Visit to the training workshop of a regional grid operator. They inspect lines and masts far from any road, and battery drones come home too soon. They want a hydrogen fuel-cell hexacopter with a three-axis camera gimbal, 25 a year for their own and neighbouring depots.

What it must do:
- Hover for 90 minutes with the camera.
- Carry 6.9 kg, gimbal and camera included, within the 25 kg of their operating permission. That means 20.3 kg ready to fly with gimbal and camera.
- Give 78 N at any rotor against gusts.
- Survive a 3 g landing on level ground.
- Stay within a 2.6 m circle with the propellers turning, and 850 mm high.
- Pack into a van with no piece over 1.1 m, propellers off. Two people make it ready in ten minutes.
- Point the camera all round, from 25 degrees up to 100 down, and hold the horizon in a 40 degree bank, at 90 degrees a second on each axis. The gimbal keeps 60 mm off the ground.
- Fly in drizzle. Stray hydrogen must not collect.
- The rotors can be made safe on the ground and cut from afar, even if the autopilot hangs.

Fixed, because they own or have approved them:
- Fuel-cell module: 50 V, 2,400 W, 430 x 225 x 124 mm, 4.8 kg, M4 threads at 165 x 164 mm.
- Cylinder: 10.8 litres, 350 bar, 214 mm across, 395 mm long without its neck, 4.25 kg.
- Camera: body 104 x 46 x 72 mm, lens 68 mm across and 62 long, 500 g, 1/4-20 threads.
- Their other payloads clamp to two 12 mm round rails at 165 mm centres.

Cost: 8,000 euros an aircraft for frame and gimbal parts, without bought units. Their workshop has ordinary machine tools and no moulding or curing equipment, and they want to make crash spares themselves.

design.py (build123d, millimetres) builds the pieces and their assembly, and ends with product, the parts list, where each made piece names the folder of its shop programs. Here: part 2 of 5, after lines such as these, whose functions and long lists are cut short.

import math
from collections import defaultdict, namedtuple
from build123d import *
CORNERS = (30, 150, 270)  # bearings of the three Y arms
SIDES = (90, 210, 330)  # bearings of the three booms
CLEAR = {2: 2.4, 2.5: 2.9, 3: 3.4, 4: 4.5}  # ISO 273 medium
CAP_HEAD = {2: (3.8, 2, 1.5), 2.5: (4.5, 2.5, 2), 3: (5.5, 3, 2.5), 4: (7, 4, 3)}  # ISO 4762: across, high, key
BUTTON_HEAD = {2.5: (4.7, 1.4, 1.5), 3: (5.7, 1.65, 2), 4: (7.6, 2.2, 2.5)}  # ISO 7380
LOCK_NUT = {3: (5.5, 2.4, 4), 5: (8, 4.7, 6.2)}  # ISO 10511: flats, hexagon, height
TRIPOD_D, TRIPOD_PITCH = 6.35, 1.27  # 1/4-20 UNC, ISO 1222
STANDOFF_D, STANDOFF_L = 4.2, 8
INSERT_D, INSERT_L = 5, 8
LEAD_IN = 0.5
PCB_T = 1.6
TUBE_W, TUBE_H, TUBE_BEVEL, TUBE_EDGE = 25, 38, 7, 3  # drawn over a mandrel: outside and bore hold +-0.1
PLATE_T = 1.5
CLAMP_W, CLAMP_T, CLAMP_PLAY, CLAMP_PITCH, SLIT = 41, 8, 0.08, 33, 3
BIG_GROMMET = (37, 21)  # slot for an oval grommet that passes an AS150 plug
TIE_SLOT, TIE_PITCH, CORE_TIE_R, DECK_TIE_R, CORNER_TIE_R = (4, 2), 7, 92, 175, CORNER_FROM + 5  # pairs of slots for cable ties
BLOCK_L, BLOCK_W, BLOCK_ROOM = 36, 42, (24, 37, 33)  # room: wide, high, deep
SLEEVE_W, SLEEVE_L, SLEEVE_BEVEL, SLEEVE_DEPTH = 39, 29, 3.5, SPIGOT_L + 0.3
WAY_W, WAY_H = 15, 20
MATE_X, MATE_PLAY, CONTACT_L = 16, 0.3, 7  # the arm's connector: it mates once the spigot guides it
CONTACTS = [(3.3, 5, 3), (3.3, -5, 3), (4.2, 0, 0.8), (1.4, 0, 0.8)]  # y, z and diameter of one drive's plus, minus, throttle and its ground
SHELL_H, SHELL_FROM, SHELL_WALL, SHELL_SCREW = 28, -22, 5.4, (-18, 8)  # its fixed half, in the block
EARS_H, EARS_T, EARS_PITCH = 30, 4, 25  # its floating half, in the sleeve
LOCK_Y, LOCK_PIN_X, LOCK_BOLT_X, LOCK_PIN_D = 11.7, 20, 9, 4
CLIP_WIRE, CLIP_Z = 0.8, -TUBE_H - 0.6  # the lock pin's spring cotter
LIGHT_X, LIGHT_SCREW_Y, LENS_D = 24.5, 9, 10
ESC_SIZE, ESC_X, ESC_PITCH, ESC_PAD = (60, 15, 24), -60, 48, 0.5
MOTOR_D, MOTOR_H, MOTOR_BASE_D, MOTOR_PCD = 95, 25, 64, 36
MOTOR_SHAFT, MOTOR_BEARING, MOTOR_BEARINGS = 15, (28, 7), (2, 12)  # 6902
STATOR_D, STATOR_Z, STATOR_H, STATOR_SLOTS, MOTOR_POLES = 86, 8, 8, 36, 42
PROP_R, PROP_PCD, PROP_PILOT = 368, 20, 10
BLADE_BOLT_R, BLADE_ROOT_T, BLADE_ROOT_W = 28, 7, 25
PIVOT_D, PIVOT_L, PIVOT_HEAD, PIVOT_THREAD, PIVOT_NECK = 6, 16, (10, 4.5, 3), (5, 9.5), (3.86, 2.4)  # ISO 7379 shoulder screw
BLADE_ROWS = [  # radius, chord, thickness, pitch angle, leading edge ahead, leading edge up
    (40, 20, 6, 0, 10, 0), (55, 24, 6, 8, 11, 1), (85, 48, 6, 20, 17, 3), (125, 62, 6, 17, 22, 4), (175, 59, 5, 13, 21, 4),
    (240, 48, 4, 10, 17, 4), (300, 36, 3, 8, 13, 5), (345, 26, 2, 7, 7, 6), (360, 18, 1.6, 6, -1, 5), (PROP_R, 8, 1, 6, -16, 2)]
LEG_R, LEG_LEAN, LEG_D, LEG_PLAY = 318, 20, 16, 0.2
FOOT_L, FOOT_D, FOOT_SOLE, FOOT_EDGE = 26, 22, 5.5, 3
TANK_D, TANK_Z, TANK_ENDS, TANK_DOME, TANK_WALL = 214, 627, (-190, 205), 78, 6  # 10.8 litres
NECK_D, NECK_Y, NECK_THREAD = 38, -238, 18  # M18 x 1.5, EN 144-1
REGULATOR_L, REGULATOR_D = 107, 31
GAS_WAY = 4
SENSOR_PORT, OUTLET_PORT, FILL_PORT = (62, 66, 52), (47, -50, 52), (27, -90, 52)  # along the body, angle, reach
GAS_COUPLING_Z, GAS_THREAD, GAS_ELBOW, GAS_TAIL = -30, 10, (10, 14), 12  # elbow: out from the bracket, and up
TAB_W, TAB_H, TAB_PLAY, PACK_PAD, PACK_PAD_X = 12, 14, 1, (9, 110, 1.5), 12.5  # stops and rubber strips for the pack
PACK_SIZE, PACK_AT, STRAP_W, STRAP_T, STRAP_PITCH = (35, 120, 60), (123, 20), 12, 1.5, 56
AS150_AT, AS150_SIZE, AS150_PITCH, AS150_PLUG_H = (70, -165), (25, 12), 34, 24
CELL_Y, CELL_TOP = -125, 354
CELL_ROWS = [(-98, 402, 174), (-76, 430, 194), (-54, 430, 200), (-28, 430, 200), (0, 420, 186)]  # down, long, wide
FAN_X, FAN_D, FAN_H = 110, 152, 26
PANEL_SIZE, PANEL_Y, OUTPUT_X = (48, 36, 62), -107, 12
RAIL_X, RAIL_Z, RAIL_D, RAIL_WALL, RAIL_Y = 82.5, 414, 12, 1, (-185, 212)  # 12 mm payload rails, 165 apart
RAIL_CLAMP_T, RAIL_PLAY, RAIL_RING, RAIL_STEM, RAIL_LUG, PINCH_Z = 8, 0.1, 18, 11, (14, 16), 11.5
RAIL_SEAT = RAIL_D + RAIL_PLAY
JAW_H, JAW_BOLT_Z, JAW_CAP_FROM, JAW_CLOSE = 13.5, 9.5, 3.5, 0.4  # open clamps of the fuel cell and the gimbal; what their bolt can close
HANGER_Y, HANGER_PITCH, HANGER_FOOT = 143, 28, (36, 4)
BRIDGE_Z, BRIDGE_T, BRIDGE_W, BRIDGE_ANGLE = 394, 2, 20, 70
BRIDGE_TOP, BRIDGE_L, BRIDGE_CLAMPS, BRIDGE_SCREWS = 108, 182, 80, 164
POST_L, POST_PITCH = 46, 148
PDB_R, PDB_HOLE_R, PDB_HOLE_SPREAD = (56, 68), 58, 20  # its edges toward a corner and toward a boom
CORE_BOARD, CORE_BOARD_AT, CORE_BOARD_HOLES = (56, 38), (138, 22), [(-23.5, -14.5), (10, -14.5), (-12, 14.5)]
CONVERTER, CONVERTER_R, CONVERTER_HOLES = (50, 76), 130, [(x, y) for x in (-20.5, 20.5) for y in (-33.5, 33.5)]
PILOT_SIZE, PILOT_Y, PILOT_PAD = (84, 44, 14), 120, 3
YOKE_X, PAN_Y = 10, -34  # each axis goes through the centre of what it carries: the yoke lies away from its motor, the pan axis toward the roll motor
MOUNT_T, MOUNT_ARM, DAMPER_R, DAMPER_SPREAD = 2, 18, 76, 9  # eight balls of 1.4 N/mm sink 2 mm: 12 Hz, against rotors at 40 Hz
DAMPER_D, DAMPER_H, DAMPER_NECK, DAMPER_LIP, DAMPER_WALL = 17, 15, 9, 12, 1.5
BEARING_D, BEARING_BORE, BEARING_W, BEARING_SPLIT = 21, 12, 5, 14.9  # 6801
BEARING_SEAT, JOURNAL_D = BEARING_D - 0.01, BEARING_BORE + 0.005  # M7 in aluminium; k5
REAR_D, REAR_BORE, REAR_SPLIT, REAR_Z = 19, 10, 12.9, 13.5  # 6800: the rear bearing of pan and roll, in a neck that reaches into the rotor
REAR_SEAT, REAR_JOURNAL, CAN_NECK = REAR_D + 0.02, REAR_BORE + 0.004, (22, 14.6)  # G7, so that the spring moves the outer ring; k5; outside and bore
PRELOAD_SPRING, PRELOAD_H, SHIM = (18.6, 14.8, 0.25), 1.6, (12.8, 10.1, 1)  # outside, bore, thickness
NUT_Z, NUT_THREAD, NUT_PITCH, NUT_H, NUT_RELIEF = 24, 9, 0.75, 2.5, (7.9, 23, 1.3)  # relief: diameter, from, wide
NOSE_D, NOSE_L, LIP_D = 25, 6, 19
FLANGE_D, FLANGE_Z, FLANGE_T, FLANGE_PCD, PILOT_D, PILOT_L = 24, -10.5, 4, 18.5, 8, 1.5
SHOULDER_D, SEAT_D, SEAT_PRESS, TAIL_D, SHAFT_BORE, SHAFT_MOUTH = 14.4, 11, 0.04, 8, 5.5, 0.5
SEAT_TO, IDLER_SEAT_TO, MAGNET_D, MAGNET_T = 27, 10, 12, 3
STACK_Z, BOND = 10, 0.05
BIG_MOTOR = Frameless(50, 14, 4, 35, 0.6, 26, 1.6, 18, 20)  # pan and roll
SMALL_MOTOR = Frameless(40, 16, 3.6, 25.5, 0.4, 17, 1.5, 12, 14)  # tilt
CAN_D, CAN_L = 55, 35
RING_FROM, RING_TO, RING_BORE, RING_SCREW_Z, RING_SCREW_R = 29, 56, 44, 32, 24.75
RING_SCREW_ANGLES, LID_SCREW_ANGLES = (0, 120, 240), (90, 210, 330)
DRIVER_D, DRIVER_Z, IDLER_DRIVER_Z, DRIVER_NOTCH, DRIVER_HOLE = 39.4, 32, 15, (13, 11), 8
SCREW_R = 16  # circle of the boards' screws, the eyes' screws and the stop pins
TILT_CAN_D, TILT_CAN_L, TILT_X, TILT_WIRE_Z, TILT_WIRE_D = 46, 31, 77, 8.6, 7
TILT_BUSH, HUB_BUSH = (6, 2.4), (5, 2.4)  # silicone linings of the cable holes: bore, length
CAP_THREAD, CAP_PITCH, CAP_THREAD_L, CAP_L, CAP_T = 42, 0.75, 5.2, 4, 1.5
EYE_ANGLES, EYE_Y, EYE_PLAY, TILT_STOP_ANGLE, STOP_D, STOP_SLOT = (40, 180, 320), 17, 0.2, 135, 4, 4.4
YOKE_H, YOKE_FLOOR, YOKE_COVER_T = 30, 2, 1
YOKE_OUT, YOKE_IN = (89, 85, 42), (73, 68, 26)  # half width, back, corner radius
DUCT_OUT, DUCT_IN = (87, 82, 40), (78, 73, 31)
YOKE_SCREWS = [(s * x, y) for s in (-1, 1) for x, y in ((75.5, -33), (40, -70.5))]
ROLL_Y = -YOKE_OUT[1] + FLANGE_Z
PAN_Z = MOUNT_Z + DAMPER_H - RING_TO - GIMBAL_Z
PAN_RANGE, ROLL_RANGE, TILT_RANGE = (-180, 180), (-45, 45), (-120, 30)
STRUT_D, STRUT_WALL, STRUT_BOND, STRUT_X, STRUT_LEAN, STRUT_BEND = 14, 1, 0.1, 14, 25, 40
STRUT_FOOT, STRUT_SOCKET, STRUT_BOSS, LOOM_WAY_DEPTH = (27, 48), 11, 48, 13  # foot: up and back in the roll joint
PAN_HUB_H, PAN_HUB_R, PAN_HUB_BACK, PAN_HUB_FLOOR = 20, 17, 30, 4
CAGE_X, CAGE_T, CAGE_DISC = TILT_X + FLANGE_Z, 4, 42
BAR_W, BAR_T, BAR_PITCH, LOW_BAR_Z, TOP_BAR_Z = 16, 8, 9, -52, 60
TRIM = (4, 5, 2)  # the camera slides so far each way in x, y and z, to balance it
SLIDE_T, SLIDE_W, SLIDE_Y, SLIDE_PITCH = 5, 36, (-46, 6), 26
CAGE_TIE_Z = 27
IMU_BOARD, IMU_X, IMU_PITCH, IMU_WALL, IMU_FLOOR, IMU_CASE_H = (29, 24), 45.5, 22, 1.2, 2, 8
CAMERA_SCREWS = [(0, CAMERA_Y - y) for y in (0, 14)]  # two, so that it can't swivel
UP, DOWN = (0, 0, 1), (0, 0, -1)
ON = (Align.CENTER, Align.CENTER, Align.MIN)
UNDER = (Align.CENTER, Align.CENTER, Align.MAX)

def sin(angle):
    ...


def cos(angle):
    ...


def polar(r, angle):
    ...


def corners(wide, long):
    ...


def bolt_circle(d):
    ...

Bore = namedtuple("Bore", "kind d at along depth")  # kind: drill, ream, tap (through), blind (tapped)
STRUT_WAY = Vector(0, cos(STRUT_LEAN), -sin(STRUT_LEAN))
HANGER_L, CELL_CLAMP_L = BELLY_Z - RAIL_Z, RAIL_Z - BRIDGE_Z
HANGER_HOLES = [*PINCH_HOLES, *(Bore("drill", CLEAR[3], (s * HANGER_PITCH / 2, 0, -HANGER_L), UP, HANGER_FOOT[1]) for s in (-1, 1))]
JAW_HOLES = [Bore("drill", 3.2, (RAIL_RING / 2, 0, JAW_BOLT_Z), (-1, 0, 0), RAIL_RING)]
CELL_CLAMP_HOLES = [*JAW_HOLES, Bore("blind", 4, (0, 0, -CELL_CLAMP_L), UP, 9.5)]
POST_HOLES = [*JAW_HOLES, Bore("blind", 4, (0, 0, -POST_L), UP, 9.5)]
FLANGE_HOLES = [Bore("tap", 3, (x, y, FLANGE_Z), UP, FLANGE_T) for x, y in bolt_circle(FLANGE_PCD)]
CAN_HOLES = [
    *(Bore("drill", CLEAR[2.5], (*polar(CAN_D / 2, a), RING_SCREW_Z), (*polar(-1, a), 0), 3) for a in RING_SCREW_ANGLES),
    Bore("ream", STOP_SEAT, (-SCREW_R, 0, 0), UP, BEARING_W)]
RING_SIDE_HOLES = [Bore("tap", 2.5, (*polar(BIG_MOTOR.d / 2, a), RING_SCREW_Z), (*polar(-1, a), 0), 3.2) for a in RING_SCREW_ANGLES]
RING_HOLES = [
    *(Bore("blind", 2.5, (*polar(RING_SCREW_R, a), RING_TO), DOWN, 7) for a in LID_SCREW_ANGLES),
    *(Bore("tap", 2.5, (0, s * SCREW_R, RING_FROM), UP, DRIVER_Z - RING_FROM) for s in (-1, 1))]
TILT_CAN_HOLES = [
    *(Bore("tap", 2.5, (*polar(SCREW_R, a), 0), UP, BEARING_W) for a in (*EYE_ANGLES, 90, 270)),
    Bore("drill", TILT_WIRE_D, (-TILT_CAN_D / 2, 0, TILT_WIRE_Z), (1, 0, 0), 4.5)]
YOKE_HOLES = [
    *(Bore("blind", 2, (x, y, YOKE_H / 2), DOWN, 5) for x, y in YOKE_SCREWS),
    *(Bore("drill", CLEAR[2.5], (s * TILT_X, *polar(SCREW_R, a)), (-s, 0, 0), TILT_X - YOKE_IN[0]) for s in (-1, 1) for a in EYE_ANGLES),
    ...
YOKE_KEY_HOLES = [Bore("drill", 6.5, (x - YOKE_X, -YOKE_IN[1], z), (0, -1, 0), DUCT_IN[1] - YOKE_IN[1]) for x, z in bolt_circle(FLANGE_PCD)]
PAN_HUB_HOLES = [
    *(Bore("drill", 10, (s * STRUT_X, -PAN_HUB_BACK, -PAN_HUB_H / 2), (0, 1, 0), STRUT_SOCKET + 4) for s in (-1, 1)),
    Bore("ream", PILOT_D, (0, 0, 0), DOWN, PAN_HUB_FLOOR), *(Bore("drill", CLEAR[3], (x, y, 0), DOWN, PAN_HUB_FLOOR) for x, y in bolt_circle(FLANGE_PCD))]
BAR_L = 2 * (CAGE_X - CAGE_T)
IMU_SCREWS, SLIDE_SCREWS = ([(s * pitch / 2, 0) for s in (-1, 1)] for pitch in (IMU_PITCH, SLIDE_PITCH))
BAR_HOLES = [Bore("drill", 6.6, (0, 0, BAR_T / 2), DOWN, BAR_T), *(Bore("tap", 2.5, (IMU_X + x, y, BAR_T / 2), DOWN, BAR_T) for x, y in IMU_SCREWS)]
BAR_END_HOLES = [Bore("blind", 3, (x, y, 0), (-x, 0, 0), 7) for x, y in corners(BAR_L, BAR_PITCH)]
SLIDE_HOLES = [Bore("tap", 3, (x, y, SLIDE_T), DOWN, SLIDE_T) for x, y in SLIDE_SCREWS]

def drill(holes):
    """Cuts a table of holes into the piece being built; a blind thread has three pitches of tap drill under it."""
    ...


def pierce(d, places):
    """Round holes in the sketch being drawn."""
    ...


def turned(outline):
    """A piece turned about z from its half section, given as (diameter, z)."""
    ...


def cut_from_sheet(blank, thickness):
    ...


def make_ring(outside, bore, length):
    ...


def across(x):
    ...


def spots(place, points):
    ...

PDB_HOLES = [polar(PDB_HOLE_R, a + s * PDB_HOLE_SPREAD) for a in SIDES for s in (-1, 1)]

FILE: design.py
# ================================================================ rails and what hangs on them
def make_rail():
    return make_ring(RAIL_D, RAIL_D - 2 * RAIL_WALL, RAIL_Y[1] - RAIL_Y[0])


def clamp_outline(head, reach, foot=None):
    """A collar with its head, on a stem that reaches down."""
    with BuildSketch() as side:
        Circle(RAIL_RING / 2)
        Rectangle(*head, align=(Align.CENTER, Align.MIN))
        Rectangle(RAIL_STEM, reach, align=(Align.CENTER, Align.MAX))
        if foot:
            with Locations((0, -reach)):
                Rectangle(*foot, align=(Align.CENTER, Align.MIN))
        fillet([v for v in side.vertices() if abs(v.X) < RAIL_RING / 2 - 1 and 1 - reach < v.Y < RAIL_RING / 2], 3.5)
        Circle(RAIL_SEAT / 2, mode=Mode.SUBTRACT)
    return side.sketch


def make_rail_hanger():
    with BuildPart() as hanger:
        with BuildSketch(Plane.XZ):
            add(clamp_outline(RAIL_LUG, HANGER_L, HANGER_FOOT))
            Rectangle(SLIT, RAIL_LUG[1], align=(Align.CENTER, Align.MIN), mode=Mode.SUBTRACT)
        extrude(amount=RAIL_CLAMP_T / 2, both=True)
        with Locations(*[Plane((0, s * RAIL_CLAMP_T / 2, 0), z_dir=(0, -s, 0)) for s in (-1, 1)]):
            Cone(RAIL_SEAT / 2 + LEAD_IN, RAIL_SEAT / 2 - LEAD_IN, 2 * LEAD_IN, align=ON, mode=Mode.SUBTRACT)
        drill(HANGER_HOLES)
    return hanger.part


def open_clamp(reach, holes):
    """Two jaws that go onto the rail from below; a cap and a bolt close them over it."""
    with BuildPart() as clamp:
        with BuildSketch(Plane.XZ) as side:
            add(clamp_outline((RAIL_RING, JAW_H), reach))
            Rectangle(RAIL_SEAT, JAW_H, align=(Align.CENTER, Align.MIN), mode=Mode.SUBTRACT)
            chamfer(side.vertices().group_by(Axis.Y)[-1], 0.8)
        extrude(amount=RAIL_CLAMP_T / 2, both=True)
        drill(holes)
    return clamp.part


def make_cell_clamp():
    return open_clamp(CELL_CLAMP_L, CELL_CLAMP_HOLES)


def make_gimbal_post():
    return open_clamp(POST_L, POST_HOLES)


def make_clamp_cap():
    with BuildPart() as cap:
        with BuildSketch(Plane.XZ):
            with Locations((0, JAW_H)):
                Rectangle(RAIL_SEAT - JAW_CLOSE, JAW_H - JAW_CAP_FROM, align=(Align.CENTER, Align.MAX))
            Circle(RAIL_D / 2, mode=Mode.SUBTRACT)
        extrude(amount=RAIL_CLAMP_T / 2, both=True)
        drill(JAW_HOLES)
    return cap.part


BRIDGE_RISE = BRIDGE_Z - CELL_TOP - BRIDGE_T
BRIDGE_KNEE = BRIDGE_TOP / 2 + BRIDGE_RISE * cos(BRIDGE_ANGLE) / sin(BRIDGE_ANGLE)


def make_cell_bridge():
    half = [(BRIDGE_TOP / 2, BRIDGE_RISE), (BRIDGE_KNEE, 0), (BRIDGE_L / 2, 0)]
    with BuildPart() as bridge:
        with BuildLine(Plane.XZ) as middle:
            FilletPolyline(*[(-x, z) for x, z in reversed(half)], *half, radius=1.5 * BRIDGE_T)
        with BuildSketch(across(-BRIDGE_L / 2)):
            Rectangle(BRIDGE_W, BRIDGE_T)
        sweep(path=middle.wire())
        with Locations(*[(s * x / 2, 0, 0) for x in (BRIDGE_CLAMPS, BRIDGE_SCREWS) for s in (-1, 1)]):
            Hole(CLEAR[4] / 2)
    return bridge.part


# ================================================================ gimbal
DAMPER_PAIRS = [[polar(DAMPER_R, a + s * DAMPER_SPREAD) for s in (-1, 1)] for a in (45, 135, 225, 315)]
DAMPERS = [p for pair in DAMPER_PAIRS for p in pair]
POSTS = [(x, y - PAN_Y) for x, y in corners(2 * RAIL_X, POST_PITCH)]  # from the pan axis


def make_gimbal_plate():
    """The damper plate's arms lie over this ring, so a torn damper can't drop the gimbal."""
    with BuildSketch() as plate:
        Circle(DAMPER_R + MOUNT_ARM / 2)
        for x, y in POSTS:
            SlotCenterPoint((x / 2, y / 2), (x, y), 22)
        Circle(DAMPER_R - MOUNT_ARM / 2, mode=Mode.SUBTRACT)
        pierce(CLEAR[4], POSTS)
        pierce(DAMPER_NECK, DAMPERS)
    return cut_from_sheet(plate.sketch, MOUNT_T)


SLIP_D, SLIP_L, SLIP_PITCH, PAN_LEAD_AT = 12.4, 16, 20, (-3, 13.5)


def make_damper_plate():
    with BuildSketch() as plate:
        Circle(CAN_D / 2 + 4)
        for first, second in DAMPER_PAIRS:
            middle = (Vector(first) + Vector(second)) / 2
            SlotCenterPoint(middle * 0.45, middle * 0.9, MOUNT_ARM)
            SlotCenterPoint(middle, first, DAMPER_D)
        pierce(DAMPER_NECK, DAMPERS)
        pierce(CLEAR[2.5], [polar(RING_SCREW_R, a) for a in LID_SCREW_ANGLES] + [(s * SLIP_PITCH / 2, 0) for s in (-1, 1)])
        pierce(SLIP_D + 0.3, [(0, 0)])
        pierce(PILOT_D + 0.1, [PAN_LEAD_AT])
    return cut_from_sheet(plate.sketch, MOUNT_T)


def housing_outline(outside, length, motor, mouth, seats):
    """Bearing nose, front wall, the stator's bore with its shoulder, and the bearings' seats back to the nose."""
    seat, relief = motor.d + BOND, motor.d - motor.rim
    return [seats[-1], (NOSE_D - 0.04 - 2 * LEAD_IN, -NOSE_L), (NOSE_D - 0.04, LEAD_IN - NOSE_L), (NOSE_D - 0.04, 0), (outside - 2, 0), (outside, 1), (outside, length), *mouth,
            (seat, STACK_Z), (relief, STACK_Z), (relief, BEARING_W), *seats[:-1]]


# Pan and roll: the outer rings lie against the two ends of one shoulder, the rear one through the spring that preloads both
NECK_TO, SPRING_Z = REAR_Z + BEARING_W, REAR_Z - PRELOAD_H
REAR_BORES = [(REAR_D + 0.6, NECK_TO), (REAR_SEAT, NECK_TO - 0.3), (REAR_SEAT, SPRING_Z), (CAN_NECK[1], SPRING_Z), (CAN_NECK[1], 1)]
FRONT_BORES = [(LIP_D, 1), (LIP_D, 0), (BEARING_SEAT, 0), (BEARING_SEAT, 0.3 - NOSE_L), (BEARING_D + 0.6, -NOSE_L)]
CAN_MOUTH = [(BIG_MOTOR.d + BOND + 2 * LEAD_IN, CAN_L), (BIG_MOTOR.d + BOND, CAN_L - LEAD_IN)]
CAN_OUTLINE = housing_outline(CAN_D, CAN_L, BIG_MOTOR, CAN_MOUTH, [(CAN_NECK[0], BEARING_W), (CAN_NECK[0], NECK_TO), *REAR_BORES, *FRONT_BORES])
CAP_CORE = CAP_THREAD - 0.8  # minor diameter of M42 x 0.75
TILT_CAN_OUTLINE = housing_outline(TILT_CAN_D, TILT_CAN_L, SMALL_MOTOR, [
    (CAP_THREAD, TILT_CAN_L), (CAP_THREAD, TILT_CAN_L - CAP_THREAD_L), (CAP_CORE, TILT_CAN_L - CAP_THREAD_L), (CAP_CORE, TILT_CAN_L - CAP_L - 3), (SMALL_MOTOR.d + BOND, TILT_CAN_L - CAP_L - 3.6)],
    [(BEARING_D + 0.6, BEARING_W), (BEARING_SEAT, BEARING_W - 0.3), (BEARING_SEAT, -BEARING_W), (LIP_D, -BEARING_W), (LIP_D, -NOSE_L)])
CAP_OUTLINE = [(0, CAP_T), (TILT_CAN_D - 2, CAP_T), (TILT_CAN_D, CAP_T - 1), (TILT_CAN_D, 0), (CAP_CORE - 0.2, 0), (CAP_CORE - 0.2, -1.3), (CAP_THREAD, -1.3), (CAP_THREAD, 0.4 - CAP_L), (CAP_CORE, -CAP_L),
               (CAP_THREAD - 3, -CAP_L), (CAP_THREAD - 3, 0), (0, 0)]
CAP_HOLES = [Bore("drill", 2.5, (s * 12, 0, CAP_T), DOWN, CAP_T) for s in (-1, 1)]  # for a pin spanner


def shaft_outline(seats):
    """Pilot, flange and shoulder, the seats behind the first journal, and the magnet's tail."""
    pilot, tail, end = PILOT_D - 0.04, TAIL_D - BOND, seats[-1][1] + MAGNET_T
    front, back = FLANGE_Z - PILOT_L, FLANGE_Z + FLANGE_T
    return [(SHAFT_BORE, front), (pilot - 0.6, front), (pilot, front + 0.3), (pilot, FLANGE_Z), (FLANGE_D, FLANGE_Z), (FLANGE_D, back), (SHOULDER_D, back), (SHOULDER_D, -BEARING_W),
            (JOURNAL_D, -BEARING_W), *seats, (tail, end - MAGNET_T), (tail, end - 0.3), (tail - 0.6, end), (SHAFT_BORE, end)]


def tilt_seats(to):
    seat = SEAT_D + SEAT_PRESS
    return [(JOURNAL_D, BEARING_W - 0.8), (seat, BEARING_W - 0.2), (seat, to - 0.8), (seat - 0.6, to)]


JOINT_SEATS = [  # the nut draws hub, shim and rear inner ring onto the step
    (JOURNAL_D, 0.5), (BEARING_BORE - 0.2, 1.5), (BEARING_BORE - 0.2, REAR_Z), (REAR_JOURNAL, REAR_Z), (REAR_JOURNAL, NUT_RELIEF[1] - 0.3), (REAR_BORE - 0.6, NUT_RELIEF[1]),
    NUT_RELIEF[:2], (NUT_RELIEF[0], sum(NUT_RELIEF[1:])), (NUT_THREAD, sum(NUT_RELIEF[1:])), (NUT_THREAD, SEAT_TO - 0.3), (NUT_THREAD - 0.6, SEAT_TO)]


def rotor_seat(motor, to):
    seat = motor.bore - 0.03
    return [(motor.bore + 3, BEARING_W + 1), (motor.bore + 3, STACK_Z - 2), (seat, STACK_Z - 2), (seat, to - LEAD_IN), (seat - 2 * LEAD_IN, to)]


CUP_D, CUP_Z, CUP_BORE = CAN_NECK[0] + 1, NECK_TO + SHIM[2], REAR_BORE - SEAT_PRESS
ROTOR_HUB_OUTLINE = [*rotor_seat(BIG_MOTOR, NUT_Z), (CUP_BORE, NUT_Z), (CUP_BORE, CUP_Z + 0.3), (CUP_BORE + 0.6, CUP_Z), (CUP_D, CUP_Z), (CUP_D, BEARING_W + 1)]
TILT_HUB_OUTLINE = [(SEAT_D + 0.6, BEARING_W), (SHOULDER_D, BEARING_W), (SHOULDER_D, BEARING_W + 1), *rotor_seat(SMALL_MOTOR, SEAT_TO), (SEAT_D, SEAT_TO), (SEAT_D, BEARING_W + 0.3)]
COLLAR_OUTLINE = [(SEAT_D + 0.6, BEARING_W), (SHOULDER_D, BEARING_W), (SHOULDER_D, IDLER_SEAT_TO), (SEAT_D, IDLER_SEAT_TO), (SEAT_D, BEARING_W + 0.3)]


def turned_and_drilled(outline, holes):
    with BuildPart() as piece:
        add(turned(outline))
        drill(holes)
    return piece.part


def make_joint_housing():
    return turned_and_drilled(CAN_OUTLINE, CAN_HOLES)


def make_tilt_housing():
    return turned_and_drilled(TILT_CAN_OUTLINE, TILT_CAN_HOLES)


def make_tilt_cap():
    return turned_and_drilled(CAP_OUTLINE, CAP_HOLES)


def hollow_shaft(seats):
    with BuildPart() as shaft:
        add(turned(shaft_outline(seats)))
        chamfer(shaft.edges().filter_by(GeomType.CIRCLE).group_by(SortBy.RADIUS)[0], SHAFT_MOUTH)
        drill(FLANGE_HOLES)
    return shaft.part


def make_joint_shaft():
    return hollow_shaft(JOINT_SEATS)


def make_tilt_shaft():
    return hollow_shaft(tilt_seats(SEAT_TO))


def make_idler_shaft():
    return hollow_shaft(tilt_seats(IDLER_SEAT_TO))


def make_rotor_hub():
    return turned(ROTOR_HUB_OUTLINE)


def make_tilt_rotor_hub():
    return turned(TILT_HUB_OUTLINE)


def make_idler_collar():
    return turned(COLLAR_OUTLINE)


def ring_window():
    """The opening of an end ring, between the two ears that carry the driver board."""
    with BuildSketch() as window:
        Circle(RING_BORE / 2)
        with PolarLocations(SCREW_R + 5, 2, 90):
            SlotCenterToCenter(10, 6, mode=Mode.SUBTRACT)
        fillet([v for v in window.vertices() if abs(v.Y) > SCREW_R + 2], 3.5)
    return window.sketch


def finish_end_ring(ring):
    """Spigot, room for the board's plugs, ears and screw holes: the same on the pan and the roll joint."""
    with Locations((0, 0, RING_FROM)):
        Cylinder(BIG_MOTOR.d / 2, CAN_L - RING_FROM, align=ON)
    chamfer(ring.faces().sort_by(Axis.Z)[0].edges(), LEAD_IN)
    with Locations((0, 0, DRIVER_Z)):
        Cylinder(RING_BORE / 2, RING_TO - DRIVER_Z, align=ON, mode=Mode.SUBTRACT)
    extrude(ring_window(), DRIVER_Z, dir=UP, mode=Mode.SUBTRACT)
    drill(RING_HOLES + RING_SIDE_HOLES)


def make_pan_ring():
    with BuildPart() as ring:
        with Locations((0, 0, CAN_L)):
            Cylinder(CAN_D / 2, RING_TO - CAN_L, align=ON)
        finish_end_ring(ring)
    return ring.part


def roll_head_outline(height):
    with BuildSketch() as outline:
        Circle(CAN_D / 2)
        Rectangle(STRUT_BOSS, height, align=(Align.CENTER, Align.MIN))
        fillet(outline.vertices().filter_by_position(Axis.Y, 1, height - 1), 8)
    return outline.sketch


STRUT_MOUTH = Vector(0, *STRUT_FOOT) + STRUT_WAY * STRUT_SOCKET
ROLL_HEAD_H = 42


def loom_way():
    """From the foot of the right strut to the board's room"""
    with BuildSketch() as way, Locations((STRUT_X - 1, 20)):
        SlotOverall(19, 7, rotation=90)
    return way.sketch


def make_roll_head():
    with BuildPart() as head:
        extrude(Plane.XY.offset(CAN_L) * roll_head_outline(ROLL_HEAD_H), RING_TO - CAN_L, dir=UP)
        split(bisect_by=Plane(STRUT_MOUTH, z_dir=-STRUT_WAY))
        finish_end_ring(head)
        with Locations(*[Plane(STRUT_MOUTH + (s * STRUT_X, 0, 0), z_dir=-STRUT_WAY) for s in (-1, 1)]):
            strut_socket()
        extrude(Plane.XY.offset(RING_TO) * loom_way(), LOOM_WAY_DEPTH, dir=DOWN, mode=Mode.SUBTRACT)
    return head.part


def strut_socket():
    Cylinder(STRUT_D / 2 + STRUT_BOND, STRUT_SOCKET, align=ON, mode=Mode.SUBTRACT)
    Cone(STRUT_D / 2 + STRUT_BOND + LEAD_IN, STRUT_D / 2 + STRUT_BOND, LEAD_IN, align=ON, mode=Mode.SUBTRACT)


def make_roll_lid():
    with BuildSketch() as lid:
        add(roll_head_outline(STRUT_FOOT[0] + 5))
        fillet(lid.vertices().group_by(Axis.Y)[-1], 2)
        pierce(CLEAR[2.5], [polar(RING_SCREW_R, a) for a in LID_SCREW_ANGLES])
    return cut_from_sheet(lid.sketch, PLATE_T)


# A strut, from its foot in the roll head: up and forward to its socket in the pan hub
STRUT_RISE = PAN_Z + FLANGE_Z - PAN_HUB_H / 2 - STRUT_FOOT[0]
STRUT_RUN = STRUT_FOOT[1] - ROLL_Y + PAN_Y - PAN_HUB_BACK + STRUT_SOCKET
STRUT_KNEE = STRUT_RISE * sin(STRUT_LEAN) / cos(STRUT_LEAN)


def make_pan_strut():
    with BuildPart() as strut:
        with BuildLine(Plane.YZ) as middle:
            FilletPolyline((0, 0), (STRUT_KNEE, STRUT_RISE), (STRUT_RUN, STRUT_RISE), radius=STRUT_BEND)
        with BuildSketch(Plane((0, 0, 0), z_dir=(0, STRUT_KNEE, STRUT_RISE))):
            Circle(STRUT_D / 2)
            Circle(STRUT_D / 2 - STRUT_WALL, mode=Mode.SUBTRACT)
        sweep(path=middle.wire())
    return strut.part


def make_pan_hub():
    wide, bulkhead = STRUT_BOSS / 2, PAN_HUB_BACK - STRUT_SOCKET - 2
    with BuildPart() as hub:
        with BuildSketch() as plan:
            Polygon((-wide, -PAN_HUB_BACK), (wide, -PAN_HUB_BACK), (wide, -6), (PAN_HUB_R - 3, PAN_HUB_R), (3 - PAN_HUB_R, PAN_HUB_R), (-wide, -6), align=None)
            fillet(plan.vertices().filter_by_position(Axis.Y, -bulkhead, PAN_HUB_R), 10)
        extrude(amount=-PAN_HUB_H)
        with BuildSketch(Plane.XY.offset(-PAN_HUB_FLOOR)) as room:
            offset(plan.sketch, -2.5)
            with Locations((0, -bulkhead)):
                Rectangle(2 * wide, PAN_HUB_BACK, align=(Align.CENTER, Align.MAX), mode=Mode.SUBTRACT)
            fillet(room.vertices().group_by(Axis.Y)[0], 4.5)
        extrude(amount=PAN_HUB_H, dir=DOWN, mode=Mode.SUBTRACT)
        with Locations(*[Plane((s * STRUT_X, -PAN_HUB_BACK, -PAN_HUB_H / 2), z_dir=(0, 1, 0)) for s in (-1, 1)]):
            strut_socket()
        drill(PAN_HUB_HOLES)
    return hub.part


def horseshoe(outer, inner, front):
    """The roll yoke's plan between two rounded outlines, open toward +y."""
    with BuildSketch() as plan:
        RectangleRounded(2 * outer[0], 2 * outer[1], outer[2])
        RectangleRounded(2 * inner[0], 2 * inner[1], inner[2], mode=Mode.SUBTRACT)
        with Locations((0, front)):
            Rectangle(3 * outer[0], 2 * outer[1], align=(Align.CENTER, Align.MIN), mode=Mode.SUBTRACT)
    return plan.sketch


def stop_slot(start, end):
    """The arc in which a stop pin runs."""
    with BuildSketch() as slot:
        with BuildLine(mode=Mode.PRIVATE) as path:
            CenterArc((0, 0), SCREW_R, start, end - start)
        SlotArc(path.wire(), STOP_SLOT)
    return slot.sketch


def roll_stop_slot():
    return Plane.XZ.offset(DUCT_OUT[1] - 0.5) * Pos(-YOKE_X, 0) * stop_slot(180 + ROLL_RANGE[0], 180 + ROLL_RANGE[1])


def make_roll_yoke():
    with BuildPart() as yoke:
        extrude(horseshoe(YOKE_OUT, YOKE_IN, EYE_Y), YOKE_H / 2, both=True)
        extrude(Plane.XY.offset(YOKE_FLOOR - YOKE_H / 2) * horseshoe(DUCT_OUT, DUCT_IN, 0), YOKE_H, dir=UP, mode=Mode.SUBTRACT)
        with Locations(*[Plane((s * TILT_X, 0, 0), z_dir=(s, 0, 0)) for s in (-1, 1)]):  # seats of the tilt housings
            Cylinder(TILT_CAN_D / 2 + EYE_PLAY, 20, align=ON, mode=Mode.SUBTRACT)
            Cylinder(NOSE_D / 2, 20, mode=Mode.SUBTRACT)
        extrude(roll_stop_slot(), 4, dir=(0, -1, 0), mode=Mode.SUBTRACT)
        drill(YOKE_HOLES + YOKE_KEY_HOLES)
    return yoke.part


def make_yoke_cover():
    with BuildSketch() as cover:
        add(horseshoe(YOKE_OUT, YOKE_IN, -18))
        pierce(CLEAR[2], YOKE_SCREWS)
    return cut_from_sheet(cover.sketch, YOKE_COVER_T)


def make_cage_side():
    low, high = LOW_BAR_Z - TRIM[2] - BAR_T / 2, TOP_BAR_Z + BAR_T / 2 + 1
    with BuildSketch() as side:
        Circle(CAGE_DISC / 2)
        with Locations((0, (low + high) / 2)):
            RectangleRounded(BAR_W + 2, high - low, 2)
        add(stop_slot(TILT_STOP_ANGLE - TILT_RANGE[1], TILT_STOP_ANGLE - TILT_RANGE[0]), mode=Mode.SUBTRACT)
        pierce(CLEAR[3], bolt_circle(FLANGE_PCD) + [(s * pitch / 2, z) for pitch, z in ((BAR_PITCH, TOP_BAR_Z), (TIE_PITCH, CAGE_TIE_Z)) for s in (-1, 1)])
        with Locations(*[(s * BAR_PITCH / 2, LOW_BAR_Z) for s in (-1, 1)]):
            SlotCenterToCenter(2 * TRIM[2], CLEAR[3], rotation=90, mode=Mode.SUBTRACT)
        pierce(PILOT_D + 0.2, [(0, 0)])
    return cut_from_sheet(side.sketch, CAGE_T)


def make_cage_bar():
    with BuildPart() as bar:
        with BuildSketch():
            Rectangle(BAR_L, BAR_W)
            with Locations(*SLIDE_SCREWS):
                SlotCenterToCenter(2 * TRIM[0], CLEAR[3], mode=Mode.SUBTRACT)
        extrude(amount=BAR_T / 2, both=True)
        drill(BAR_HOLES + BAR_END_HOLES)
    return bar.part


def camera_plate_blank():
    (_, front), (_, rear) = CAMERA_SCREWS
    with BuildSketch() as plate:
        with Locations((0, sum(SLIDE_Y) / 2)):
            RectangleRounded(SLIDE_W, SLIDE_Y[1] - SLIDE_Y[0], 4)
        SlotCenterPoint((0, (front + rear) / 2), (0, front + TRIM[1]), 6.6, mode=Mode.SUBTRACT)
    return plate.sketch


def make_camera_plate():
    with BuildPart() as plate:
        extrude(camera_plate_blank(), SLIDE_T, dir=UP)
        drill(SLIDE_HOLES)
    return plate.part


def make_sensor_case():
    """It hangs under the cage's top bar, open downward"""
    with BuildPart() as case:
        with BuildSketch():
            RectangleRounded(*(size + 2 * IMU_WALL + 0.8 for size in IMU_BOARD), 4)
        extrude(amount=IMU_CASE_H)
        offset(amount=-IMU_WALL, openings=case.faces().sort_by(Axis.Z)[-1])
        with Locations(*IMU_SCREWS):
            Cylinder(3, IMU_FLOOR, align=ON)
            Hole(CLEAR[2.5] / 2)
    return case.part


# ================================================================ circuit boards
PDB_SOCKETS = {  # x, y, angle, underneath
    **{f"J{2 * k + j}": (*spots(Rot(0, 0, a), [(49, s * 15)])[0], a + 90, False) for k, a in enumerate(CORNERS) for j, s in ((1, -1), (2, 1))},
    "J7": (-20, -4, 0, True), "J8": (1, -4, 0, True), "J9": (-52, -26.5, -60, False), "J10": (0, 44, 0, False), "J11": (-7, 53, 0, False), "J12": (8, 53, 0, False),
    "J13": (-25, 14.5, 60, False), "J14": (0, -29, 0, False), "J15": (20, -12, 0, True), "J16": (45, -26, 60, False), "J17": (-9, 20, 0, True), "J18": (9, 20, 0, True),
    "J19": (-4, 62.5, 0, False), "J20": (9, 62.5, 0, False), "J21": (-15, 62.5, 0, False)}
CORE_SOCKETS = {"J1": (-12, -1), "J2": (12, -1), "J3": (24.5, 13), "J4": (-24.5, 13)}
IMU_SOCKETS = {"J1": (5.5, -8.5), "J2": (-5.5, -8.5)}
DRIVER_SOCKETS = {"J1": (12.5, 5.2), "J2": (12.5, -5.2), "J3": (-9, 0)}
CONVERTER_SOCKET, LIGHT_SOCKET = (-20, -3), (-12.5, 0)
DRIVE_PADS = [(-7, 2.4), (-0.5, 2.4), (4.5, 0.8), (7, 0.8)]  # place and drill: plus, minus, throttle signal and its ground
FEED_PADS = [(-4.5, 3.8), (4.5, 3.8)]


def wire_holes(place, pads):
    for x, d in pads:
        pierce(d, spots(place, [(x, 0)]))


def make_distribution_board():
    with BuildSketch() as board:
        RegularPolygon(PDB_R[0], 3, major_radius=False, rotation=SIDES[0])
        RegularPolygon(PDB_R[1], 3, major_radius=False, rotation=CORNERS[0], mode=Mode.INTERSECT)
        fillet(board.vertices(), 5)
        pierce(3.2, PDB_HOLES)
        for n in range(1, 9):
            x, y, angle, _ = PDB_SOCKETS[f"J{n}"]
            wire_holes(Pos(x, y) * Rot(0, 0, angle), DRIVE_PADS if n <= 6 else FEED_PADS)
    return cut_from_sheet(board.sketch, PCB_T)


def plain_board(size, holes, d=3.2):
    with BuildSketch() as board:
        RectangleRounded(*size, 3)
        pierce(d, holes)
    return cut_from_sheet(board.sketch, PCB_T)


def make_core_board():
    return plain_board(CORE_BOARD, CORE_BOARD_HOLES)


def make_sensor_board():
    return plain_board(IMU_BOARD, IMU_SCREWS, 2.7)


def make_converter_board():
    return plain_board(CONVERTER, CONVERTER_HOLES)


def make_light_board():
    with BuildSketch() as board:
        with Locations((-6, 0)):
            RectangleRounded(20, 2 * LIGHT_SCREW_Y + 8, 3)
        pierce(2.7, [(0, s * LIGHT_SCREW_Y) for s in (-1, 1)])
    return cut_from_sheet(board.sketch, PCB_T)


def make_driver_board():
    with BuildSketch() as board:
        Circle(DRIVER_D / 2)
        with Locations((-DRIVER_D / 2, 0)):  # the motor's leads come up here
            RectangleRounded(*DRIVER_NOTCH, 2, mode=Mode.SUBTRACT)
        pierce(DRIVER_HOLE, [(0, 0)])
        pierce(2.7, [(0, s * SCREW_R) for s in (-1, 1)])
    return cut_from_sheet(board.sketch, PCB_T)

# ================================================================ standard parts
def make_screw(standard, d, length):
    wide, high, key = (CAP_HEAD if standard == "ISO4762" else BUTTON_HEAD)[d]
    with BuildPart() as screw:
        with BuildSketch(Plane.XZ):
            with BuildLine():
                rim, crown = ((wide / 2, 0.9 * high), (0.45 * wide, high)) if standard == "ISO4762" else ((wide / 2, 0.15 * high), (0.22 * wide, high))
                Polyline(crown, (0, high), (0, -length), (0.38 * d, -length), (d / 2, 0.12 * d - length), (d / 2, 0), (wide / 2, 0), rim)
                Line(rim, crown) if standard == "ISO4762" else RadiusArc(rim, crown, -0.6 * wide)
            make_face()
        revolve(axis=Axis.Z)
        with BuildSketch(Plane.XY.offset(high)):
            RegularPolygon(key / 2, 6, major_radius=False)
        extrude(amount=-0.55 * high, mode=Mode.SUBTRACT)
    return screw.part


def make_lock_nut(d):
    flats, hexagon, high = LOCK_NUT[d]
    with BuildPart() as nut:
        with BuildSketch():
            RegularPolygon(flats / 2, 6, major_radius=False)
        extrude(amount=hexagon)
        with Locations((0, 0, hexagon)):
            Cone(0.47 * flats, 0.4 * flats, high - hexagon, align=ON)
        Hole(d / 2)
    return nut.part


def make_blade_pivot():
    (wide, high, key), (d, long), (neck, neck_l), shank = PIVOT_HEAD, PIVOT_THREAD, PIVOT_NECK, PIVOT_D - 0.02
    with BuildPart() as screw:
        add(turned([(0, high), (wide - 0.8, high), (wide, high - 0.4), (wide, 0), (shank, 0), (shank, 0.3 - PIVOT_L), (shank - 0.3, -PIVOT_L), (neck, -PIVOT_L), (neck, -PIVOT_L - neck_l),
                    (d, -PIVOT_L - neck_l), (d, 0.5 - PIVOT_L - long), (d - 1, -PIVOT_L - long), (0, -PIVOT_L - long)]))
        with BuildSketch(Plane.XY.offset(high)):
            RegularPolygon(key / 2, 6, major_radius=False)
        extrude(amount=-0.55 * high, mode=Mode.SUBTRACT)
    return screw.part


def make_panel_nut(d, flats, high):
    with BuildPart() as nut:
        with BuildSketch():
            RegularPolygon(flats / 2, 6, major_radius=False)
            Circle(d / 2, mode=Mode.SUBTRACT)
        extrude(amount=high)
    return nut.part


def make_clinch_nut():
    return turned([(3, -0.9), (STANDOFF_D, -0.9), (STANDOFF_D, 0), (6.3, 0), (6.3, 1.5), (3, 1.5)])


def make_preload_spring():
    outside, bore, thick = PRELOAD_SPRING
    middle = (PRELOAD_H - thick) / 2
    rims = [Edge.make_spline([(*polar(d / 2, a), middle + (middle + 0.1) * cos(3 * a)) for a in range(0, 360, 10)], periodic=True) for d in (bore, outside)]
    with BuildPart() as spring:
        extrude(Face.make_surface_from_curves(*rims), thick, dir=UP)
    return spring.part


def make_insert():
    return turned([(4, 0), (INSERT_D, 0), (INSERT_D, -INSERT_L), (4, -INSERT_L)])


def make_dowel(length):
    return turned([(0, 0), (STOP_D - 0.6, 0), (STOP_D, 0.3), (STOP_D, length - 0.3), (STOP_D - 0.6, length), (0, length)])


def make_grommet(hole, bore):
    return turned([(bore, 2), (hole + 3, 2), (hole + 4, 0), (hole, 0), (hole, -PLATE_T), (hole + 4, -PLATE_T), (hole + 3, -PLATE_T - 2), (bore, -PLATE_T - 2)])


def make_deck_grommet():
    with BuildPart() as grommet:
        for grow, z, high, mode in ((4, 0, 2, Mode.ADD), (0, 0, -PLATE_T, Mode.ADD), (4, -PLATE_T, -2, Mode.ADD), (-4, 2, -PLATE_T - 4, Mode.SUBTRACT)):
            with BuildSketch(Plane.XY.offset(z)):
                SlotOverall(*(size + grow for size in BIG_GROMMET))
            extrude(amount=high, mode=mode)
    return grommet.part


def make_tilt_bush():
    return make_ring(TILT_WIRE_D - BOND, *TILT_BUSH)


def make_hub_bush():
    return make_ring(PILOT_D - BOND, *HUB_BUSH)


def make_lock_pin():
    with BuildPart() as pin:
        Cylinder(4, 4, align=ON)
        Cylinder(LOCK_PIN_D / 2, TUBE_H + 9, align=UNDER)
        chamfer([pin.edges().sort_by(Axis.Z)[k] for k in (0, -1)], 0.6)
        with Locations(Plane((0, 0, CLIP_Z), z_dir=(1, 0, 0))):
            Hole(CLIP_WIRE / 2 + 0.05)
    return pin.part


def make_spring_cotter():
    """One leg goes through the pin; the other springs over it and lies round it."""
    grip, eye = (LOCK_PIN_D + CLIP_WIRE) / 2 - 0.1, 6
    waist, lip = polar(grip, 140), polar(grip, 40)
    with BuildPart() as cotter:
        with BuildLine() as wire:
            Line((7, 0), (-8, 0))
            loop = JernArc((-8, 0), (-1, 0), eye / 2, -240)
            Spline(loop @ 1, waist, tangents=(loop % 1, polar(1, 50)))
            RadiusArc(waist, lip, grip)
            Spline(lip, (6, 3.2), tangents=(polar(1, -50), polar(1, 35)))
        with BuildSketch(across(7)):
            Circle(CLIP_WIRE / 2)
        sweep(path=wire.wire())
    return cotter.part


def make_tripod_screw(grip):
    with BuildPart() as screw:
        Cylinder(6, 3, align=ON)
        Cylinder(TRIPOD_D / 2, grip + 5, align=UNDER)
        with BuildSketch(Plane.XY.offset(3)):
            RegularPolygon(2, 6, major_radius=False)
        extrude(amount=-2, mode=Mode.SUBTRACT)
    return screw.part


def make_foot():
    with BuildPart() as foot:
        with Locations((0, 0, FOOT_SOLE)):
            Cone(LEG_D / 2 + 1.5, FOOT_D / 2, FOOT_L, align=UNDER)
        fillet(foot.edges().sort_by(Axis.Z)[-1], FOOT_EDGE)
        Cylinder(LEG_D / 2 - 0.1, FOOT_L, align=UNDER, mode=Mode.SUBTRACT)
    return foot.part


def make_damper_rubber():
    """A hollow ball; the lip at each end is pulled through its plate."""
    neck, lip, bore, end = DAMPER_NECK / 2, DAMPER_LIP / 2, DAMPER_NECK / 2 - DAMPER_WALL, -MOUNT_T - DAMPER_WALL
    half = [(neck + 1, DAMPER_WALL), (lip, DAMPER_WALL), (lip, 0), (neck, 0), (neck, -MOUNT_T), (lip, -MOUNT_T), (neck, end), (bore, end), (bore, DAMPER_WALL)]
    other = [(r, DAMPER_H - z) for r, z in half]
    with BuildPart() as ball:
        with BuildSketch(Plane.XZ):
            with BuildLine():
                Polyline(*half)
                Polyline(*other)
                ThreePointArc(half[0], (DAMPER_D / 2, DAMPER_H / 2), other[0])
                ThreePointArc(half[-1], (DAMPER_D / 2 - DAMPER_WALL, DAMPER_H / 2), other[-1])
            make_face()
        revolve(axis=Axis.Z)
    return ball.part


def connector_nose(start, end):
    with BuildPart() as nose:
        with BuildSketch(across(start)):
            SlotOverall(WAY_H - MATE_PLAY, WAY_W - MATE_PLAY, rotation=90)
        extrude(amount=end - start)
        chamfer(nose.edges().filter_by_position(Axis.X, end - 0.1, end + 0.1), LEAD_IN)
    return nose.part


def make_arm_socket():
    """The live half: its contacts lie sunk in the spigot"""
    floor, wide = BLOCK_ROOM[2] - BLOCK_L, BLOCK_ROOM[0] - 0.1
    with BuildPart() as socket:
        with BuildSketch(across(SHELL_FROM)):
            RectangleRounded(wide, SHELL_H, 3)
        extrude(amount=floor - SHELL_FROM)
        with BuildSketch(across(SHELL_FROM)):
            RectangleRounded(wide - 2 * SHELL_WALL, SHELL_H - 4, 2)
        extrude(amount=floor - SHELL_FROM - 2, mode=Mode.SUBTRACT)
        add(connector_nose(floor, MATE_X))
        drill([Bore("drill", d, (MATE_X, s * y, z), (-1, 0, 0), CONTACT_L + 1) for y, z, d in CONTACTS for s in (-1, 1)])
        drill([Bore("tap", 3, (SHELL_SCREW[0], y, z), (0, -y, 0), SHELL_WALL) for y, z in corners(wide, 2 * SHELL_SCREW[1])])
    return socket.part


def make_arm_plug():
    with BuildPart() as plug:
        with BuildSketch(across(SLEEVE_DEPTH)):
            SlotOverall(EARS_H, WAY_W - MATE_PLAY, rotation=90)
        extrude(amount=EARS_T)
        with Locations(*[Plane((SLEEVE_DEPTH, 0, s * EARS_PITCH / 2), z_dir=(-1, 0, 0)) for s in (-1, 1)]):
            CounterBoreHole(CLEAR[2] / 2, 2.1, CAP_HEAD[2][1])
        add(connector_nose(SLEEVE_DEPTH, MATE_X + MATE_PLAY))
        for y, z, d in CONTACTS:
            with Locations(*[Plane((MATE_X + MATE_PLAY, s * y, z), z_dir=(-1, 0, 0)) for s in (-1, 1)]):
                Cylinder(d / 2, CONTACT_L, align=ON)
    return plug.part


def make_gas_coupling():
    """Along z from the bracket's face; the cylinder's hose plugs into the elbow, toward +x."""
    with BuildPart() as coupling:
        add(turned([(0, -GAS_TAIL), (7, -GAS_TAIL), (7, -7), (GAS_THREAD, -7), (GAS_THREAD, 0), (14, 0), (14, 16), (11, 17), (11, 19), (13, 19), (13, 26), (10, 28), (0, 28)]))
        with Locations(Plane((0, 0, GAS_ELBOW[0]), z_dir=(1, 0, 0))):
            Cylinder(4, GAS_ELBOW[1], align=ON)
        drill([Bore("drill", GAS_WAY - 1, (0, 0, GAS_ELBOW[0]), (1, 0, 0), GAS_ELBOW[1]), Bore("drill", GAS_WAY, (0, 0, -GAS_TAIL), UP, GAS_TAIL + GAS_ELBOW[0] + GAS_WAY)])
    return coupling.part


# ================================================================ bought units
def make_motor_base():
    with BuildPart() as base:
        Cone(MOTOR_BASE_D / 2, MOTOR_BASE_D / 2 + 4, 4, align=ON)
        Cylinder(MOTOR_PCD / 2 + 5, STATOR_Z, align=ON)
        Cylinder(MOTOR_BEARING[0] / 2 + 2, MOTOR_BEARINGS[1] + MOTOR_BEARING[1], align=ON)
        Hole(MOTOR_BEARING[0] / 2 - 2)
        with Locations(*[(0, 0, z) for z in MOTOR_BEARINGS]):
            Cylinder(MOTOR_BEARING[0] / 2, MOTOR_BEARING[1], align=ON, mode=Mode.SUBTRACT)
        drill([Bore("tap", 4, (x, y, 0), UP, 6.5) for x, y in bolt_circle(MOTOR_PCD)])
    return base.part


def make_motor_stator():
    with BuildPart() as stator:
        with BuildSketch(Plane.XY.offset(STATOR_Z)):
            Circle(STATOR_D / 2)
            Circle(STATOR_D / 2 - 1.5, mode=Mode.SUBTRACT)
            Circle(31)
            Circle(MOTOR_BEARING[0] / 2 + 2, mode=Mode.SUBTRACT)
        extrude(amount=STATOR_H)
        with BuildSketch(Plane.XY.offset(STATOR_Z - 2)), PolarLocations(STATOR_D / 2 - 6.8, STATOR_SLOTS):
            Rectangle(11.2, 4.6)  # a coil on each tooth
        extrude(amount=STATOR_H + 4)
    return stator.part


def make_motor_bell():
    ring, inner_ring = MOTOR_D - 4, MOTOR_BEARINGS[1] + MOTOR_BEARING[1]
    shaft = MOTOR_SHAFT - 0.06
    with BuildPart() as bell:
        add(turned([(0, 0.8), (19, 0.8), (19, MOTOR_BEARINGS[0] - 0.1), (shaft, MOTOR_BEARINGS[0] - 0.1), (shaft, inner_ring + 0.1), (19, inner_ring + 0.1), (19, 20), (30, 20), (36, 21.5), (ring - 4, 19), (ring, 17),
                    (ring, 5), (MOTOR_D, 5), (MOTOR_D, 18.5), (ring, 21), (34, 24), (32, MOTOR_H), (PROP_PILOT - 0.04, MOTOR_H), (PROP_PILOT - 0.04, MOTOR_H + 3), (0, MOTOR_H + 3)]))
        with BuildSketch(Plane.XY.offset(STATOR_Z - 1)), PolarLocations(ring / 2 - 0.8, MOTOR_POLES):
            Rectangle(2.2, 5)  # magnets
        extrude(amount=STATOR_H + 1)
        with BuildSketch(Plane.XY.offset(18)), PolarLocations(31, 8):
            Trapezoid(24, 19, 67.5, rotation=90)  # openings between the spokes
        extrude(amount=MOTOR_H, mode=Mode.SUBTRACT)
        drill([Bore("tap", 3, (x, y, MOTOR_H), DOWN, 6) for x, y in bolt_circle(PROP_PCD)])
    return bell.part


def make_blade(hand):
    """A folding blade along +x; hand 1 turns counter-clockwise seen from above."""
    with BuildPart() as blade:
        for r, chord, thick, angle, ahead, up in BLADE_ROWS:
            def at(back, high):
                return hand * (ahead - back * chord * cos(angle) - high * thick * sin(angle)), up - back * chord * sin(angle) + high * thick * cos(angle)
            with BuildSketch(across(r)):
                with BuildLine():
                    Spline(at(0, 0), at(0.08, 0.36), at(0.33, 0.56), at(0.7, 0.38), at(1, 0.06))
                    Spline(at(0, 0), at(0.08, -0.28), at(0.33, -0.4), at(0.7, -0.22), at(1, -0.06))
                    Line(at(1, 0.06), at(1, -0.06))
                make_face()
        loft()
        with BuildSketch(), Locations((BLADE_BOLT_R + 4, 0)):
            SlotCenterToCenter(8, BLADE_ROOT_W)
        extrude(amount=BLADE_ROOT_T / 2, both=True)
        with Locations((BLADE_BOLT_R, 0)):
            Hole(PIVOT_D / 2 + 0.02)
    return blade.part


def make_speed_controller():
    with BuildPart() as controller:
        Box(*ESC_SIZE, align=ON)
        chamfer(controller.edges().filter_by(Axis.X).group_by(Axis.Z)[-1], 2)
        with Locations(*[(0, s * ESC_SIZE[1] / 2, z) for s in (-1, 1) for z in (7, 12, 17)]):  # cooling ribs
            Box(ESC_SIZE[0] - 8, 3, 2.5, mode=Mode.SUBTRACT)
        drill([Bore("tap", 2.5, (s * ESC_PITCH / 2, 0, 0), UP, 6) for s in (-1, 1)])
    return controller.part


NECK_L = TANK_ENDS[0] - NECK_Y
BOSS_OUTLINE = [(NECK_THREAD, 0), (NECK_D - 4, 0), (NECK_D, 2), (NECK_D, NECK_L - 14), (NECK_D - 6, NECK_L - 12), (NECK_D - 6, NECK_L - 8), (NECK_D + 8, NECK_L - 6), (NECK_D + 8, NECK_L + 4),
                (70, NECK_L + 7), (70, NECK_L + 9), (10, NECK_L + 9), (10, 24), (NECK_THREAD, 24)]  # its flange is wound into the wall


def make_tank():
    with BuildPart() as tank:
        with BuildSketch():
            for wall, mode in ((0, Mode.ADD), (TANK_WALL, Mode.SUBTRACT)):
                r, rear, front = TANK_D / 2 - wall, TANK_ENDS[0] + TANK_DOME, TANK_ENDS[1] - TANK_DOME
                with Locations((0, rear), (0, front)):
                    Ellipse(r, TANK_DOME - wall, mode=mode)
                with Locations((0, (rear + front) / 2)):
                    Rectangle(2 * r, front - rear, mode=mode)
            split(bisect_by=Plane.YZ)
            Rectangle(NECK_THREAD + 2, -2 * NECK_Y, align=(Align.CENTER, Align.MAX), mode=Mode.SUBTRACT)
            Polygon(*[(d / 2, NECK_Y + z) for d, z in BOSS_OUTLINE], align=None, mode=Mode.SUBTRACT)
        revolve(axis=Axis.Y)
    return tank.part


def make_tank_boss():
    return turned(BOSS_OUTLINE)


def regulator_port(port):
    """The plane of a port on the regulator, whose body runs toward -y; z points out of it."""
    along, angle, _ = port
    return Plane((0, -along, 0), x_dir=(0, 1, 0), z_dir=(cos(angle), 0, sin(angle)))


def make_regulator():
    with BuildPart() as regulator:
        with Locations(Plane.XZ):
            add(turned([(0, -20), (NECK_THREAD, -20), (NECK_THREAD, 0), (26, 0), (26, 12), (REGULATOR_D, 15), (REGULATOR_D, 76), (REGULATOR_D - 3, 77), (REGULATOR_D, 78), (REGULATOR_D, REGULATOR_L - 6),
                        (REGULATOR_D - 6, REGULATOR_L - 3), (12, REGULATOR_L - 3), (12, REGULATOR_L), (0, REGULATOR_L)]))
        for port, nut, tip in ((SENSOR_PORT, 11, 7), (OUTLET_PORT, 12, 10), (FILL_PORT, 17, 15)):
            with BuildSketch(regulator_port(port).offset(10)):
                RegularPolygon(nut / 2, 6, major_radius=False)
            extrude(amount=22)
            with Locations(regulator_port(port)):
                Cylinder(tip / 2, port[2], align=ON)
        drill([Bore("drill", GAS_WAY, (0, 20, 0), (0, -1, 0), 20 + SENSOR_PORT[0] + GAS_WAY),
               *(Bore("drill", GAS_WAY, (0, -port[0], 0), regulator_port(port).z_dir, reach) for port, reach in ((SENSOR_PORT, 20), (OUTLET_PORT, OUTLET_PORT[2]), (FILL_PORT, 30)))])
    return regulator.part


CELL_BOTTOM = CELL_ROWS[0][0]
CELL_SCREWS = corners(2 * RAIL_X, BRIDGE_SCREWS)
CELL_INLET, CELL_SENSOR_PORT = (PANEL_SIZE[0] / 2 + 12, PANEL_Y - 9, -38), (PANEL_SIZE[0] / 2, PANEL_Y - 9, -16)


def make_cell_case():
    with BuildPart() as case:
        for wall, mode in ((0, Mode.ADD), (3, Mode.SUBTRACT)):
            for z, long, wide in CELL_ROWS:
                with BuildSketch(Plane.XY.offset(min(max(z, CELL_BOTTOM + wall), -wall))):
                    RectangleRounded(long - 2 * wall, wide - 2 * wall, 12 - wall)
            loft(ruled=True, mode=mode)
        with Locations((0, 0, CELL_BOTTOM + 3)), GridLocations(2 * FAN_X, 0, 2, 1):  # fan shrouds
            Cylinder(FAN_D / 2, FAN_H + 3, align=UNDER)
            Cylinder(FAN_D / 2 - 3, FAN_H + 3, align=UNDER, mode=Mode.SUBTRACT)
        with BuildSketch(Plane.XY.offset(CELL_BOTTOM - FAN_H)), GridLocations(2 * FAN_X, 0, 2, 1):  # finger guards
            for r in (62, 50, 38):
                Circle(r + 1)
                Circle(r - 1, mode=Mode.SUBTRACT)
            Circle(27)
            for a in (45, 135):
                Rectangle(FAN_D - 3, 4, rotation=a)
        extrude(amount=2)
        z, long, wide = CELL_ROWS[1]
        with BuildSketch(Plane.XY.offset(z)):  # seam of the lower shell
            RectangleRounded(long + 2, wide + 2, 13)
            RectangleRounded(long - 2, wide - 2, 11, mode=Mode.SUBTRACT)
        extrude(amount=0.5, both=True, mode=Mode.SUBTRACT)
        with BuildSketch(Plane.XZ), Locations(*[(s * x, z + 5) for s in (-1, 1) for x in range(40, 200, 12)]):  # a row of vents over it
            Circle(2)
        extrude(amount=wide, both=True, mode=Mode.SUBTRACT)
        for s in (-1, 1):  # sunk panels in the ends
            with BuildSketch(across(s * CELL_ROWS[2][1] / 2)), Locations((0, -48)), GridLocations(78, 0, 2, 1):
                RectangleRounded(72, 46, 3)
            extrude(amount=1.5, both=True, mode=Mode.SUBTRACT)
        with BuildSketch(), Locations(*[(s * x, 0) for s in (-1, 1) for x in range(106, 196, 12)]):  # air intakes
            SlotOverall(140, 7, rotation=90)
        extrude(amount=-3, mode=Mode.SUBTRACT)
        with BuildSketch(Plane.XY.offset(-2)), Locations((0, PANEL_Y)):  # connector panel
            RectangleRounded(*PANEL_SIZE[:2], 4)
        extrude(amount=-PANEL_SIZE[2])
        with Locations(*[(0, PANEL_Y - PANEL_SIZE[1] / 2, z) for z in (-40, -53)]):  # start and purge keys
            Box(14, 3, 7)
        with Locations((0, PANEL_Y - PANEL_SIZE[1] / 2, -17)):  # display
            Box(36, 2, 22, mode=Mode.SUBTRACT)
        with Locations(*[Plane((x, PANEL_Y - PANEL_SIZE[1] / 2, z - 46), z_dir=(0, -1, 0)) for x, z in corners(34, 22)]):  # the panel's screws
            Cone(2.8, 2, 1.5, align=ON)
        with Locations(Plane(CELL_INLET, z_dir=(-1, 0, 0))):
            Cylinder(5, 13, align=ON)
        drill([Bore("drill", GAS_WAY, CELL_INLET, (-1, 0, 0), CELL_INLET[0] + GAS_WAY), Bore("drill", GAS_WAY - 1, (0, *CELL_INLET[1:]), (0, 1, 0), PANEL_SIZE[1])])
        with Locations(*CELL_SCREWS):
            Cylinder(5, 12, align=UNDER)
        drill([Bore("tap", 4, (x, y, 0), DOWN, 10) for x, y in CELL_SCREWS])
    return case.part


def make_cell_stack():
    with BuildPart() as stack:
        Box(150, 140, 52, align=ON)
        with Locations((0, 0, 52)), GridLocations(7, 0, 20, 1):  # air channels between the cells
            Box(2, 128, 104, mode=Mode.SUBTRACT)
        with Locations((0, 0, -12)), GridLocations(160, 0, 2, 1):  # end plates
            Box(10, 156, 70, align=ON)
        with Locations(*[Plane((0, y, z + 26), z_dir=(1, 0, 0)) for y, z in corners(148, 36)]):  # tie rods
            Cylinder(2, 176)
    return stack.part


def make_cell_fan():
    with BuildPart() as fan:
        Cylinder(26, 22, align=ON)
        with Locations((0, 0, 12)), PolarLocations(46, 7):
            Box(46, 28, 1.5, rotation=(35, 0, 0))
    return fan.part


def make_cell_controller():
    with BuildPart() as unit:
        Box(30, 150, 70, align=ON)
        with Locations((0, 0, 70)), GridLocations(0, 90, 1, 2):  # inlet and purge valves
            Cylinder(10, 16, align=ON)
        with Locations(Plane((0, PANEL_Y + PANEL_SIZE[1] / 2, CELL_INLET[2] - CELL_BOTTOM - 3), z_dir=(0, 1, 0))):  # gas pipe from the connector panel
            Cylinder(4, 16, align=ON)
            Cylinder(GAS_WAY / 2, 44, align=ON, mode=Mode.SUBTRACT)
    return unit.part


def make_reserve_pack():
    with BuildPart() as pack:
        Box(*PACK_SIZE, align=ON)
        fillet(pack.edges(), 3)
    return pack.part


def make_pack_strap():
    with BuildPart() as strap:
        with BuildSketch(Plane.XZ):
            for grow, mode in ((STRAP_T, Mode.ADD), (0, Mode.SUBTRACT)):
                with BuildSketch(mode=mode) as loop:
                    with Locations((0, PACK_SIZE[2] + grow)):
                        Rectangle(PACK_SIZE[0] + 2 * grow, PACK_SIZE[2] + PACK_PAD[2] + PLATE_T + 2 * grow, align=(Align.CENTER, Align.MAX))
                    fillet(loop.vertices().group_by(Axis.Y)[-1], 3 + grow)
        extrude(amount=STRAP_W / 2, both=True)
    return strap.part


def make_pack_socket():
    with BuildPart() as socket:
        with BuildSketch():
            SlotOverall(AS150_PITCH + 8, AS150_SIZE[1] + 4)
        extrude(amount=5)
        with BuildSketch():
            RectangleRounded(*AS150_SIZE, 1.5)
        extrude(amount=-10)
        with Locations((0, 0, 5)):
            Box(AS150_SIZE[0] - 2, AS150_SIZE[1] - 2, 10, align=UNDER, mode=Mode.SUBTRACT)
        drill([Bore("tap", 3, (s * AS150_PITCH / 2, 0, 0), UP, 5) for s in (-1, 1)])
    return socket.part


def make_pack_plug():
    with BuildPart() as plug:
        with BuildSketch():
            RectangleRounded(*AS150_SIZE, 2)
        extrude(amount=AS150_PLUG_H)
        Box(AS150_SIZE[0] - 2, AS150_SIZE[1] - 2, 9.5, align=UNDER)
    return plug.part


def cased_unit(size, holes=()):
    with BuildPart() as unit:
        with BuildSketch():
            RectangleRounded(*size[:2], 3)
        extrude(amount=size[2])
        chamfer(unit.faces().sort_by(Axis.Z)[-1].edges(), 1)
        drill(holes)
    return unit.part


def make_autopilot():
    return cased_unit(PILOT_SIZE)
